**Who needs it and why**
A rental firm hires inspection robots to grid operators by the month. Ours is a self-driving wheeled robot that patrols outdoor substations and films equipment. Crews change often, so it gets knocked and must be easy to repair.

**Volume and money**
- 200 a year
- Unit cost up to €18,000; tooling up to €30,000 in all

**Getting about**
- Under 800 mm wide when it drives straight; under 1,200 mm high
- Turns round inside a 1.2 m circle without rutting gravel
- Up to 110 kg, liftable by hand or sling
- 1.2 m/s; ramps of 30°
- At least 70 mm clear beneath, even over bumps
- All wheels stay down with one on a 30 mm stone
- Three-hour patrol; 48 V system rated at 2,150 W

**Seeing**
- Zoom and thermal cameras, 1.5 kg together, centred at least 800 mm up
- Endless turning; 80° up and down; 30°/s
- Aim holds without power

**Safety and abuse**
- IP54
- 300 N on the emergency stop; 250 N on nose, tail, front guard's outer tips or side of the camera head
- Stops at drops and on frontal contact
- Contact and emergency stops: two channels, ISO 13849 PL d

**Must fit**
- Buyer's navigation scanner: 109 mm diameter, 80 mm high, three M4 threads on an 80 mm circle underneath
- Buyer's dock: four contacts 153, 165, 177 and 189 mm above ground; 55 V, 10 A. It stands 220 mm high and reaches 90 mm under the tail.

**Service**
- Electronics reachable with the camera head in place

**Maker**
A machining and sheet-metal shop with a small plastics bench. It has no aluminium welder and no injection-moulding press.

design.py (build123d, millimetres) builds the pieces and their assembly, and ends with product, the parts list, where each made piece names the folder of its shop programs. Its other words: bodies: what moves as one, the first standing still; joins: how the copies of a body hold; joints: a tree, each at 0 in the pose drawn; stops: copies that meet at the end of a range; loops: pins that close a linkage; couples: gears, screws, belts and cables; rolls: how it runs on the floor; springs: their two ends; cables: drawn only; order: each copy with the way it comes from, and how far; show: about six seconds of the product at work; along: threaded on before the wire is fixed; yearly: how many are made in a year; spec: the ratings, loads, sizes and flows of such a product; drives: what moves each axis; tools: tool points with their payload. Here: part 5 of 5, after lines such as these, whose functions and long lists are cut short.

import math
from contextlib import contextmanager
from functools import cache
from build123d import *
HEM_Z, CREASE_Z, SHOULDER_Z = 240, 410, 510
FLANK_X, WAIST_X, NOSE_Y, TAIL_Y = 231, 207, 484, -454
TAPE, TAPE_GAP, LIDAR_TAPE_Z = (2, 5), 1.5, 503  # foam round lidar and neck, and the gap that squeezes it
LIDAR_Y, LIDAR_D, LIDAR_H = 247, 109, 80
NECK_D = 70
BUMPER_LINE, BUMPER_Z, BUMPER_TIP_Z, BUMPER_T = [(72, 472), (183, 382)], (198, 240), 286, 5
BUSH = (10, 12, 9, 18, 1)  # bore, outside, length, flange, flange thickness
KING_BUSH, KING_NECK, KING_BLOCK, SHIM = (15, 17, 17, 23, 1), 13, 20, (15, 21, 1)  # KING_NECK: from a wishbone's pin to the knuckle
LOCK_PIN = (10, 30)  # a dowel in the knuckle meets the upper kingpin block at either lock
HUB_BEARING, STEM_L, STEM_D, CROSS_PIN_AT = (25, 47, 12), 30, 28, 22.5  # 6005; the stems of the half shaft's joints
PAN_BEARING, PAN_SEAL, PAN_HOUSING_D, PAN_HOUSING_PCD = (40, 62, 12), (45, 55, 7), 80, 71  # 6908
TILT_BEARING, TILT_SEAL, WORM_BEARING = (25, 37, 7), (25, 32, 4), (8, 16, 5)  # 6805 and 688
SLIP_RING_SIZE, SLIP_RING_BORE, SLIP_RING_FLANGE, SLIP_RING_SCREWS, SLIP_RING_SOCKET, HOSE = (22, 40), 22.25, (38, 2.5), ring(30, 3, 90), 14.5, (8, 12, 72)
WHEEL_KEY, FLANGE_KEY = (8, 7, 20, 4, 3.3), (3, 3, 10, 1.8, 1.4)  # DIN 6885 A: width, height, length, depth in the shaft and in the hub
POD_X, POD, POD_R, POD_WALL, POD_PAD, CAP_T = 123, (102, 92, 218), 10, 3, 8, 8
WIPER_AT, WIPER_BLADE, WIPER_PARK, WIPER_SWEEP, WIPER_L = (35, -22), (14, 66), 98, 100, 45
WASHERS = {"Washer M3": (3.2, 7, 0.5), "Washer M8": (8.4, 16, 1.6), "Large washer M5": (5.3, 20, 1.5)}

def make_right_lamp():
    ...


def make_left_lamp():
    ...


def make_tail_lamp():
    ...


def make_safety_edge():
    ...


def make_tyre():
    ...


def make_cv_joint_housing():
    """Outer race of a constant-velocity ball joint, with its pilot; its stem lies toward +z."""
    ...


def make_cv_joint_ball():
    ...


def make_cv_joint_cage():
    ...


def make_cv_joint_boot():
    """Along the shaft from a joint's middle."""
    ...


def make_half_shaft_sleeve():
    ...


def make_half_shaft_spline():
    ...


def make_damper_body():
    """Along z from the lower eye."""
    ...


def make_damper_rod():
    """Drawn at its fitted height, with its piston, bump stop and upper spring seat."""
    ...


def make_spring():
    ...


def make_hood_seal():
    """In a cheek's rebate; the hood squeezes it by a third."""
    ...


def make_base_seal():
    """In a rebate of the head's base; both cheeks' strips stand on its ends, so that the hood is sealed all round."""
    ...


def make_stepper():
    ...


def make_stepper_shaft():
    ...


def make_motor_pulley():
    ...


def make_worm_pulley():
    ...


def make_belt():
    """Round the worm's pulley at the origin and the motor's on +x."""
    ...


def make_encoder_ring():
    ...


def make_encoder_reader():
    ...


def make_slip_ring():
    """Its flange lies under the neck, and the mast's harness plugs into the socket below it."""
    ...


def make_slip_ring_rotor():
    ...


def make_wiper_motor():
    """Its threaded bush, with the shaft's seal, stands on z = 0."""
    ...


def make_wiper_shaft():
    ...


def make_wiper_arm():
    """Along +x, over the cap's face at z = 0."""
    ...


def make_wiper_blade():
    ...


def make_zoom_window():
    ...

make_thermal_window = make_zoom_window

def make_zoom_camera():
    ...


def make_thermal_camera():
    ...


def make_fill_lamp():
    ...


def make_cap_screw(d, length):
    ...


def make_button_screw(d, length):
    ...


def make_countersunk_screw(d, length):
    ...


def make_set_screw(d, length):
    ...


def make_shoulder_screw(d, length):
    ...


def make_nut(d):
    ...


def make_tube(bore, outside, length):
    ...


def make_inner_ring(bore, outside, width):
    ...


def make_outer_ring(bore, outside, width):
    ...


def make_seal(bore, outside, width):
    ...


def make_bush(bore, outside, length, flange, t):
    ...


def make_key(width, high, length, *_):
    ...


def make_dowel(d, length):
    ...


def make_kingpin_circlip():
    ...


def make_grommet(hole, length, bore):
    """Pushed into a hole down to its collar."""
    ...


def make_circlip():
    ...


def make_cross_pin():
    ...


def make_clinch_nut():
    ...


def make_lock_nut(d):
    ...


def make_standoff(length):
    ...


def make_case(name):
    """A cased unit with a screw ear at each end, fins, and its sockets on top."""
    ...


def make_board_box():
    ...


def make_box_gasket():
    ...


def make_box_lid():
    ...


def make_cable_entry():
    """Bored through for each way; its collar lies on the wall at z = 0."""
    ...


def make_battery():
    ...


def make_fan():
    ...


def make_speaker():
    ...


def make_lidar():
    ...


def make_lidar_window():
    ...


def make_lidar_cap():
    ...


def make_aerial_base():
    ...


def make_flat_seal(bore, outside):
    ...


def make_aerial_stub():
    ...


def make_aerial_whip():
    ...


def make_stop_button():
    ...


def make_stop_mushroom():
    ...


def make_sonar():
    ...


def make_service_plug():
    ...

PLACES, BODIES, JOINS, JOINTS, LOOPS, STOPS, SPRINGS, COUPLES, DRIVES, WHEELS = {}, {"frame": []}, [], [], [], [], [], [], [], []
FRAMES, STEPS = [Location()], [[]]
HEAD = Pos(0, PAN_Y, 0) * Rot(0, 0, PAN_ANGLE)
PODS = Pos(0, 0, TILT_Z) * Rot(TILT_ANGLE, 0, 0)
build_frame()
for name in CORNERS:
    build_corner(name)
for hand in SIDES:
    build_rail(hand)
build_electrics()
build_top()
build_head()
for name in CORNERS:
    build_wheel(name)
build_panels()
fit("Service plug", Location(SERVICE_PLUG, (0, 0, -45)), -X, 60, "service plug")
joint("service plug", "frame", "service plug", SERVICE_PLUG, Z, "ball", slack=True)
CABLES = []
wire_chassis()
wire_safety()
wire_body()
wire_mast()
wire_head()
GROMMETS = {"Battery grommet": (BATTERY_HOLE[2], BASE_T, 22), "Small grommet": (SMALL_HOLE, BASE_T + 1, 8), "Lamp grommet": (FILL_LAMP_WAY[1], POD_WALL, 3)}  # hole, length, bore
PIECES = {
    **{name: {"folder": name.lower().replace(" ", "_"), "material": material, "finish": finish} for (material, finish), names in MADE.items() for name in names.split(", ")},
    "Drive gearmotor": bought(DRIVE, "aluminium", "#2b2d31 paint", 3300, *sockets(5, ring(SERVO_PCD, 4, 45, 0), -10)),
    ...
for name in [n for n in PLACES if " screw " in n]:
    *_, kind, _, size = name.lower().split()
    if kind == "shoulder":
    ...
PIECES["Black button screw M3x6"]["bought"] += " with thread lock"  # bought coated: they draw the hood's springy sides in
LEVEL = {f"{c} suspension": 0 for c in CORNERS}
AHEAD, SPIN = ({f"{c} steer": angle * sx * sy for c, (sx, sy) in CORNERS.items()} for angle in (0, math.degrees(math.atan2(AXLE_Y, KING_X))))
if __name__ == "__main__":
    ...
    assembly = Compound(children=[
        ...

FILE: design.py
        *[at * make_battery() for at in PLACES["Battery"]],  # Battery
        *[at * make_cv_joint_housing() for at in PLACES["CV joint housing"]],  # CV joint housing
        *[at * make_cv_joint_ball() for at in PLACES["CV joint ball"]],  # CV joint ball
        *[at * make_cv_joint_cage() for at in PLACES["CV joint cage"]],  # CV joint cage
        *[at * make_cv_joint_boot() for at in PLACES["CV joint boot"]],  # CV joint boot
        *[at * make_half_shaft_sleeve() for at in PLACES["Half shaft sleeve"]],  # Half shaft sleeve
        *[at * make_half_shaft_spline() for at in PLACES["Half shaft spline"]],  # Half shaft spline
        *[at * make_cross_pin() for at in PLACES["Cross pin"]],  # Cross pin
        *[at * make_bush(*BUSH) for at in PLACES["Bush"]],  # Bush
        *[at * make_tube(*WASHERS["Washer M8"]) for at in PLACES["Washer M8"]],  # Washer M8
        *[at * make_lock_nut(8) for at in PLACES["Lock nut M8"]],  # Lock nut M8
        *[at * make_dowel(*LOCK_PIN) for at in PLACES["Lock dowel"]],  # Lock dowel
        *[at * make_bush(*KING_BUSH) for at in PLACES["Kingpin bush"]],  # Kingpin bush
        *[at * make_tube(*SHIM) for at in PLACES["Kingpin shim"]],  # Kingpin shim
        *[at * make_kingpin_circlip() for at in PLACES["Kingpin circlip"]],  # Kingpin circlip
        *[at * make_inner_ring(*HUB_BEARING) for at in PLACES["Bearing 6005 inner ring"]],  # Bearing 6005 inner ring
        *[at * make_outer_ring(*HUB_BEARING) for at in PLACES["Bearing 6005 outer ring"]],  # Bearing 6005 outer ring
        *[at * make_circlip() for at in PLACES["Circlip"]],  # Circlip
        *[at * make_damper_body() for at in PLACES["Damper body"]],  # Damper body
        *[at * make_damper_rod() for at in PLACES["Damper rod"]],  # Damper rod
        *[at * make_spring() for at in PLACES["Spring"]],  # Spring
        *[at * make_case("Servo drive") for at in PLACES["Servo drive"]],  # Servo drive
        *[at * make_case("Computer") for at in PLACES["Computer"]],  # Computer
        *[at * make_case("Network switch") for at in PLACES["Network switch"]],  # Network switch
        *[at * make_case("Radio") for at in PLACES["Radio"]],  # Radio
        *[at * make_case("Converter") for at in PLACES["Converter"]],  # Converter
        *[at * make_case("Contactor") for at in PLACES["Contactor"]],  # Contactor
        *[at * make_case("Safety controller") for at in PLACES["Safety controller"]],  # Safety controller
        *[at * make_case("Main fuse") for at in PLACES["Main fuse"]],  # Main fuse
        *[at * make_case("Charge diode") for at in PLACES["Charge diode"]],  # Charge diode
        *[at * make_case("Motion controller") for at in PLACES["Motion controller"]],  # Motion controller
        *[at * make_board_box() for at in PLACES["Board box"]],  # Board box
        *[at * make_cable_entry() for at in PLACES["Cable entry"]],  # Cable entry
        *[at * make_box_gasket() for at in PLACES["Box gasket"]],  # Box gasket
        *[at * make_box_lid() for at in PLACES["Box lid"]],  # Box lid
        *[at * make_clinch_nut() for at in PLACES["Clinch nut"]],  # Clinch nut
        *[at * make_speaker() for at in PLACES["Speaker"]],  # Speaker
        *[at * make_fan() for at in PLACES["Fan"]],  # Fan
        *[at * make_lidar() for at in PLACES["Lidar"]],  # Lidar
        *[at * make_lidar_window() for at in PLACES["Lidar window"]],  # Lidar window
        *[at * make_lidar_cap() for at in PLACES["Lidar cap"]],  # Lidar cap
        *[at * make_flat_seal(12, 25) for at in PLACES["Aerial seal"]],  # Aerial seal
        *[at * make_aerial_base() for at in PLACES["Aerial base"]],  # Aerial base
        *[at * make_aerial_stub() for at in PLACES["Aerial stub"]],  # Aerial stub
        *[at * make_aerial_whip() for at in PLACES["Aerial whip"]],  # Aerial whip
        *[at * make_nut(12) for at in PLACES["Thin nut M12"]],  # Thin nut M12
        *[at * make_stop_button() for at in PLACES["Stop button"]],  # Stop button
        *[at * make_stop_mushroom() for at in PLACES["Stop mushroom"]],  # Stop mushroom
        *[at * make_flat_seal(22, 47) for at in PLACES["Stop seal"]],  # Stop seal
        *[at * make_tube(LIDAR_D, LIDAR_D + 2 * TAPE[0], TAPE[1]) for at in PLACES["Lidar tape"]],  # Lidar tape
        *[at * make_slip_ring() for at in PLACES["Slip ring"]],  # Slip ring
        *[at * make_slip_ring_rotor() for at in PLACES["Slip ring rotor"]],  # Slip ring rotor
        *[at * make_tube(HOSE[0] - 0.2, *HOSE[1:]) for at in PLACES["Slip ring hose"]],  # Slip ring hose
        *[at * make_inner_ring(*PAN_BEARING) for at in PLACES["Bearing 6908 inner ring"]],  # Bearing 6908 inner ring
        *[at * make_outer_ring(*PAN_BEARING) for at in PLACES["Bearing 6908 outer ring"]],  # Bearing 6908 outer ring
        *[at * make_seal(*PAN_SEAL) for at in PLACES["Pan seal"]],  # Pan seal
        *[at * make_key(*WHEEL_KEY) for at in PLACES["Wheel key"]],  # Wheel key
        *[at * make_encoder_ring() for at in PLACES["Encoder ring"]],  # Encoder ring
        *[at * make_inner_ring(*WORM_BEARING) for at in PLACES["Bearing 688 inner ring"]],  # Bearing 688 inner ring
        *[at * make_outer_ring(*WORM_BEARING) for at in PLACES["Bearing 688 outer ring"]],  # Bearing 688 outer ring
        *[at * make_stepper() for at in PLACES["Stepper"]],  # Stepper
        *[at * make_stepper_shaft() for at in PLACES["Stepper shaft"]],  # Stepper shaft
        *[at * make_motor_pulley() for at in PLACES["Motor pulley"]],  # Motor pulley
        *[at * make_worm_pulley() for at in PLACES["Worm pulley"]],  # Worm pulley
        *[at * make_belt() for at in PLACES["Belt"]],  # Belt
        *[at * make_encoder_reader() for at in PLACES["Encoder reader"]],  # Encoder reader
        *[at * make_hood_seal() for at in PLACES["Hood seal"]],  # Hood seal
        *[at * make_base_seal() for at in PLACES["Base seal"]],  # Base seal
        *[at * make_seal(*TILT_SEAL) for at in PLACES["Tilt seal"]],  # Tilt seal
        *[at * make_inner_ring(*TILT_BEARING) for at in PLACES["Bearing 6805 inner ring"]],  # Bearing 6805 inner ring
        *[at * make_outer_ring(*TILT_BEARING) for at in PLACES["Bearing 6805 outer ring"]],  # Bearing 6805 outer ring
        *[at * make_standoff(10) for at in PLACES["Head standoff"]],  # Head standoff
        *[at * make_key(*FLANGE_KEY) for at in PLACES["Flange key"]],  # Flange key
        *[at * make_grommet(*GROMMETS["Lamp grommet"]) for at in PLACES["Lamp grommet"]],  # Lamp grommet
        *[at * make_zoom_window() for at in PLACES["Zoom window"]],  # Zoom window
        *[at * make_wiper_motor() for at in PLACES["Wiper motor"]],  # Wiper motor
        *[at * make_wiper_shaft() for at in PLACES["Wiper shaft"]],  # Wiper shaft
        *[at * make_wiper_arm() for at in PLACES["Wiper arm"]],  # Wiper arm
        *[at * make_wiper_blade() for at in PLACES["Wiper blade"]],  # Wiper blade
        *[at * make_zoom_camera() for at in PLACES["Zoom camera"]],  # Zoom camera
        *[at * make_fill_lamp() for at in PLACES["Fill lamp"]],  # Fill lamp
        *[at * make_thermal_window() for at in PLACES["Thermal window"]],  # Thermal window
        *[at * make_thermal_camera() for at in PLACES["Thermal camera"]],  # Thermal camera
        *[at * make_tube(NECK_D, NECK_D + 2 * TAPE[0], TAPE[1]) for at in PLACES["Neck tape"]],  # Neck tape
        *[at * make_tyre() for at in PLACES["Tyre"]],  # Tyre
        *[at * make_right_lamp() for at in PLACES["Right lamp"]],  # Right lamp
        *[at * make_left_lamp() for at in PLACES["Left lamp"]],  # Left lamp
        *[at * make_tail_lamp() for at in PLACES["Tail lamp"]],  # Tail lamp
        *[at * make_sonar() for at in PLACES["Sonar"]],  # Sonar
        *[at * make_safety_edge() for at in PLACES["Safety edge"]],  # Safety edge
        *[at * make_service_plug() for at in PLACES["Service plug"]],  # Service plug
        *[at * make_button_screw(3, 6) for at in PLACES["Black button screw M3x6"]],  # Black button screw M3x6
        *[at * make_button_screw(4, 12) for at in PLACES["Black button screw M4x12"]],  # Black button screw M4x12
        *[at * make_button_screw(4, 16) for at in PLACES["Black button screw M4x16"]],  # Black button screw M4x16
        *[at * make_cap_screw(3, 8) for at in PLACES["Black cap screw M3x8"]],  # Black cap screw M3x8
        *[at * make_cap_screw(4, 12) for at in PLACES["Black cap screw M4x12"]],  # Black cap screw M4x12
        *[at * make_cap_screw(4, 16) for at in PLACES["Black cap screw M4x16"]],  # Black cap screw M4x16
        *[at * make_button_screw(4, 10) for at in PLACES["Button screw M4x10"]],  # Button screw M4x10
        *[at * make_button_screw(5, 10) for at in PLACES["Button screw M5x10"]],  # Button screw M5x10
        *[at * make_button_screw(5, 16) for at in PLACES["Button screw M5x16"]],  # Button screw M5x16
        *[at * make_button_screw(6, 16) for at in PLACES["Button screw M6x16"]],  # Button screw M6x16
        *[at * make_button_screw(6, 30) for at in PLACES["Button screw M6x30"]],  # Button screw M6x30
        *[at * make_cap_screw(2.5, 10) for at in PLACES["Cap screw M2.5x10"]],  # Cap screw M2.5x10
        *[at * make_cap_screw(2.5, 8) for at in PLACES["Cap screw M2.5x8"]],  # Cap screw M2.5x8
        *[at * make_cap_screw(3, 12) for at in PLACES["Cap screw M3x12"]],  # Cap screw M3x12
        *[at * make_cap_screw(3, 14) for at in PLACES["Cap screw M3x14"]],  # Cap screw M3x14
        *[at * make_cap_screw(3, 20) for at in PLACES["Cap screw M3x20"]],  # Cap screw M3x20
        *[at * make_cap_screw(3, 6) for at in PLACES["Cap screw M3x6"]],  # Cap screw M3x6
        *[at * make_cap_screw(3, 8) for at in PLACES["Cap screw M3x8"]],  # Cap screw M3x8
        *[at * make_cap_screw(4, 12) for at in PLACES["Cap screw M4x12"]],  # Cap screw M4x12
        *[at * make_cap_screw(4, 14) for at in PLACES["Cap screw M4x14"]],  # Cap screw M4x14
        *[at * make_cap_screw(4, 16) for at in PLACES["Cap screw M4x16"]],  # Cap screw M4x16
        *[at * make_cap_screw(4, 40) for at in PLACES["Cap screw M4x40"]],  # Cap screw M4x40
        *[at * make_cap_screw(4, 8) for at in PLACES["Cap screw M4x8"]],  # Cap screw M4x8
        *[at * make_cap_screw(5, 12) for at in PLACES["Cap screw M5x12"]],  # Cap screw M5x12
        *[at * make_cap_screw(5, 16) for at in PLACES["Cap screw M5x16"]],  # Cap screw M5x16
        *[at * make_cap_screw(5, 18) for at in PLACES["Cap screw M5x18"]],  # Cap screw M5x18
        *[at * make_cap_screw(6, 16) for at in PLACES["Cap screw M6x16"]],  # Cap screw M6x16
        *[at * make_cap_screw(6, 18) for at in PLACES["Cap screw M6x18"]],  # Cap screw M6x18
        *[at * make_cap_screw(6, 20) for at in PLACES["Cap screw M6x20"]],  # Cap screw M6x20
        *[at * make_cap_screw(6, 25) for at in PLACES["Cap screw M6x25"]],  # Cap screw M6x25
        *[at * make_cap_screw(6, 35) for at in PLACES["Cap screw M6x35"]],  # Cap screw M6x35
        *[at * make_cap_screw(8, 20) for at in PLACES["Cap screw M8x20"]],  # Cap screw M8x20
        *[at * make_countersunk_screw(3, 8) for at in PLACES["Countersunk screw M3x8"]],  # Countersunk screw M3x8
        *[at * make_countersunk_screw(4, 16) for at in PLACES["Countersunk screw M4x16"]],  # Countersunk screw M4x16
        *[at * make_countersunk_screw(4, 20) for at in PLACES["Countersunk screw M4x20"]],  # Countersunk screw M4x20
        *[at * make_countersunk_screw(5, 16) for at in PLACES["Countersunk screw M5x16"]],  # Countersunk screw M5x16
        *[at * make_countersunk_screw(5, 20) for at in PLACES["Countersunk screw M5x20"]],  # Countersunk screw M5x20
        *[at * make_countersunk_screw(6, 18) for at in PLACES["Countersunk screw M6x18"]],  # Countersunk screw M6x18
        *[at * make_set_screw(3, 4) for at in PLACES["Set screw M3x4"]],  # Set screw M3x4
        *[at * make_set_screw(3, 6) for at in PLACES["Set screw M3x6"]],  # Set screw M3x6
        *[at * make_set_screw(4, 8) for at in PLACES["Set screw M4x8"]],  # Set screw M4x8
        *[at * make_set_screw(5, 16) for at in PLACES["Set screw M5x16"]],  # Set screw M5x16
        *[at * make_set_screw(5, 6) for at in PLACES["Set screw M5x6"]],  # Set screw M5x6
        *[at * make_shoulder_screw(10, 60) for at in PLACES["Shoulder screw 10x60"]],  # Shoulder screw 10x60
        *[at * make_shoulder_screw(10, 90) for at in PLACES["Shoulder screw 10x90"]],  # Shoulder screw 10x90
    ])

product = {
    "name": "Outdoor substation inspection robot",
    "yearly": 200,
    "pieces": PIECES,
    "bodies": BODIES,
    "joins": JOINS,
    "joints": JOINTS,
    "loops": LOOPS,
    "stops": STOPS,
    "springs": SPRINGS,
    "couples": COUPLES,
    "drives": DRIVES,
    "rolls": {"along": [0, 1, 0], "wheels": WHEELS},
    "tools": [{"on": "Camera pod-1", "at": list((HEAD * PODS * Pos(POD_X, POD[2] / 2, 0)).position), "payload_kg": 1.5}],
    "cables": CABLES,
    "order": STEPS[0],
    "show": [{"move": {"roll": 500, **AHEAD, **LEVEL}, "seconds": 1.5},
             {"move": {**SPIN, **LEVEL}, "seconds": 1},
             {"move": {"pan": 137, "tilt": -45, "wiper": WIPER_SWEEP}, "seconds": 1.5},
             {"move": {"pan": -60, "tilt": 50, "wiper": 0}, "seconds": 1.5},
             {"move": {"pan": 0, "tilt": 0, **AHEAD, **LEVEL}, "seconds": 1}],
    "spec": {"grams": 90000,
             "volts": 48, "watts": 2150,
             "ip": 54,  # the shell sheds rain but is open underneath: the head, the power board's box and each cased unit are sealed by themselves
             "loads": [{"on": "Stop button-1", "newtons": 300, "way": [0, 0, -1]},
                       {"on": "Bumper-1", "newtons": 250, "way": [0, -1, 0], "at": [*BUMPER_LINE[1], BUMPER_TIP_Z - 10]},
                       {"on": "Nose-1", "newtons": 250, "way": [0, -1, 0], "at": [0, NOSE_Y, CREASE_Z]},
                       {"on": "Tail-1", "newtons": 250, "way": [0, 1, 0], "at": [0, TAIL_Y, CREASE_Z]},
                       {"on": "Right cheek-1", "newtons": 250, "way": [1, 0, 0]}]},
}
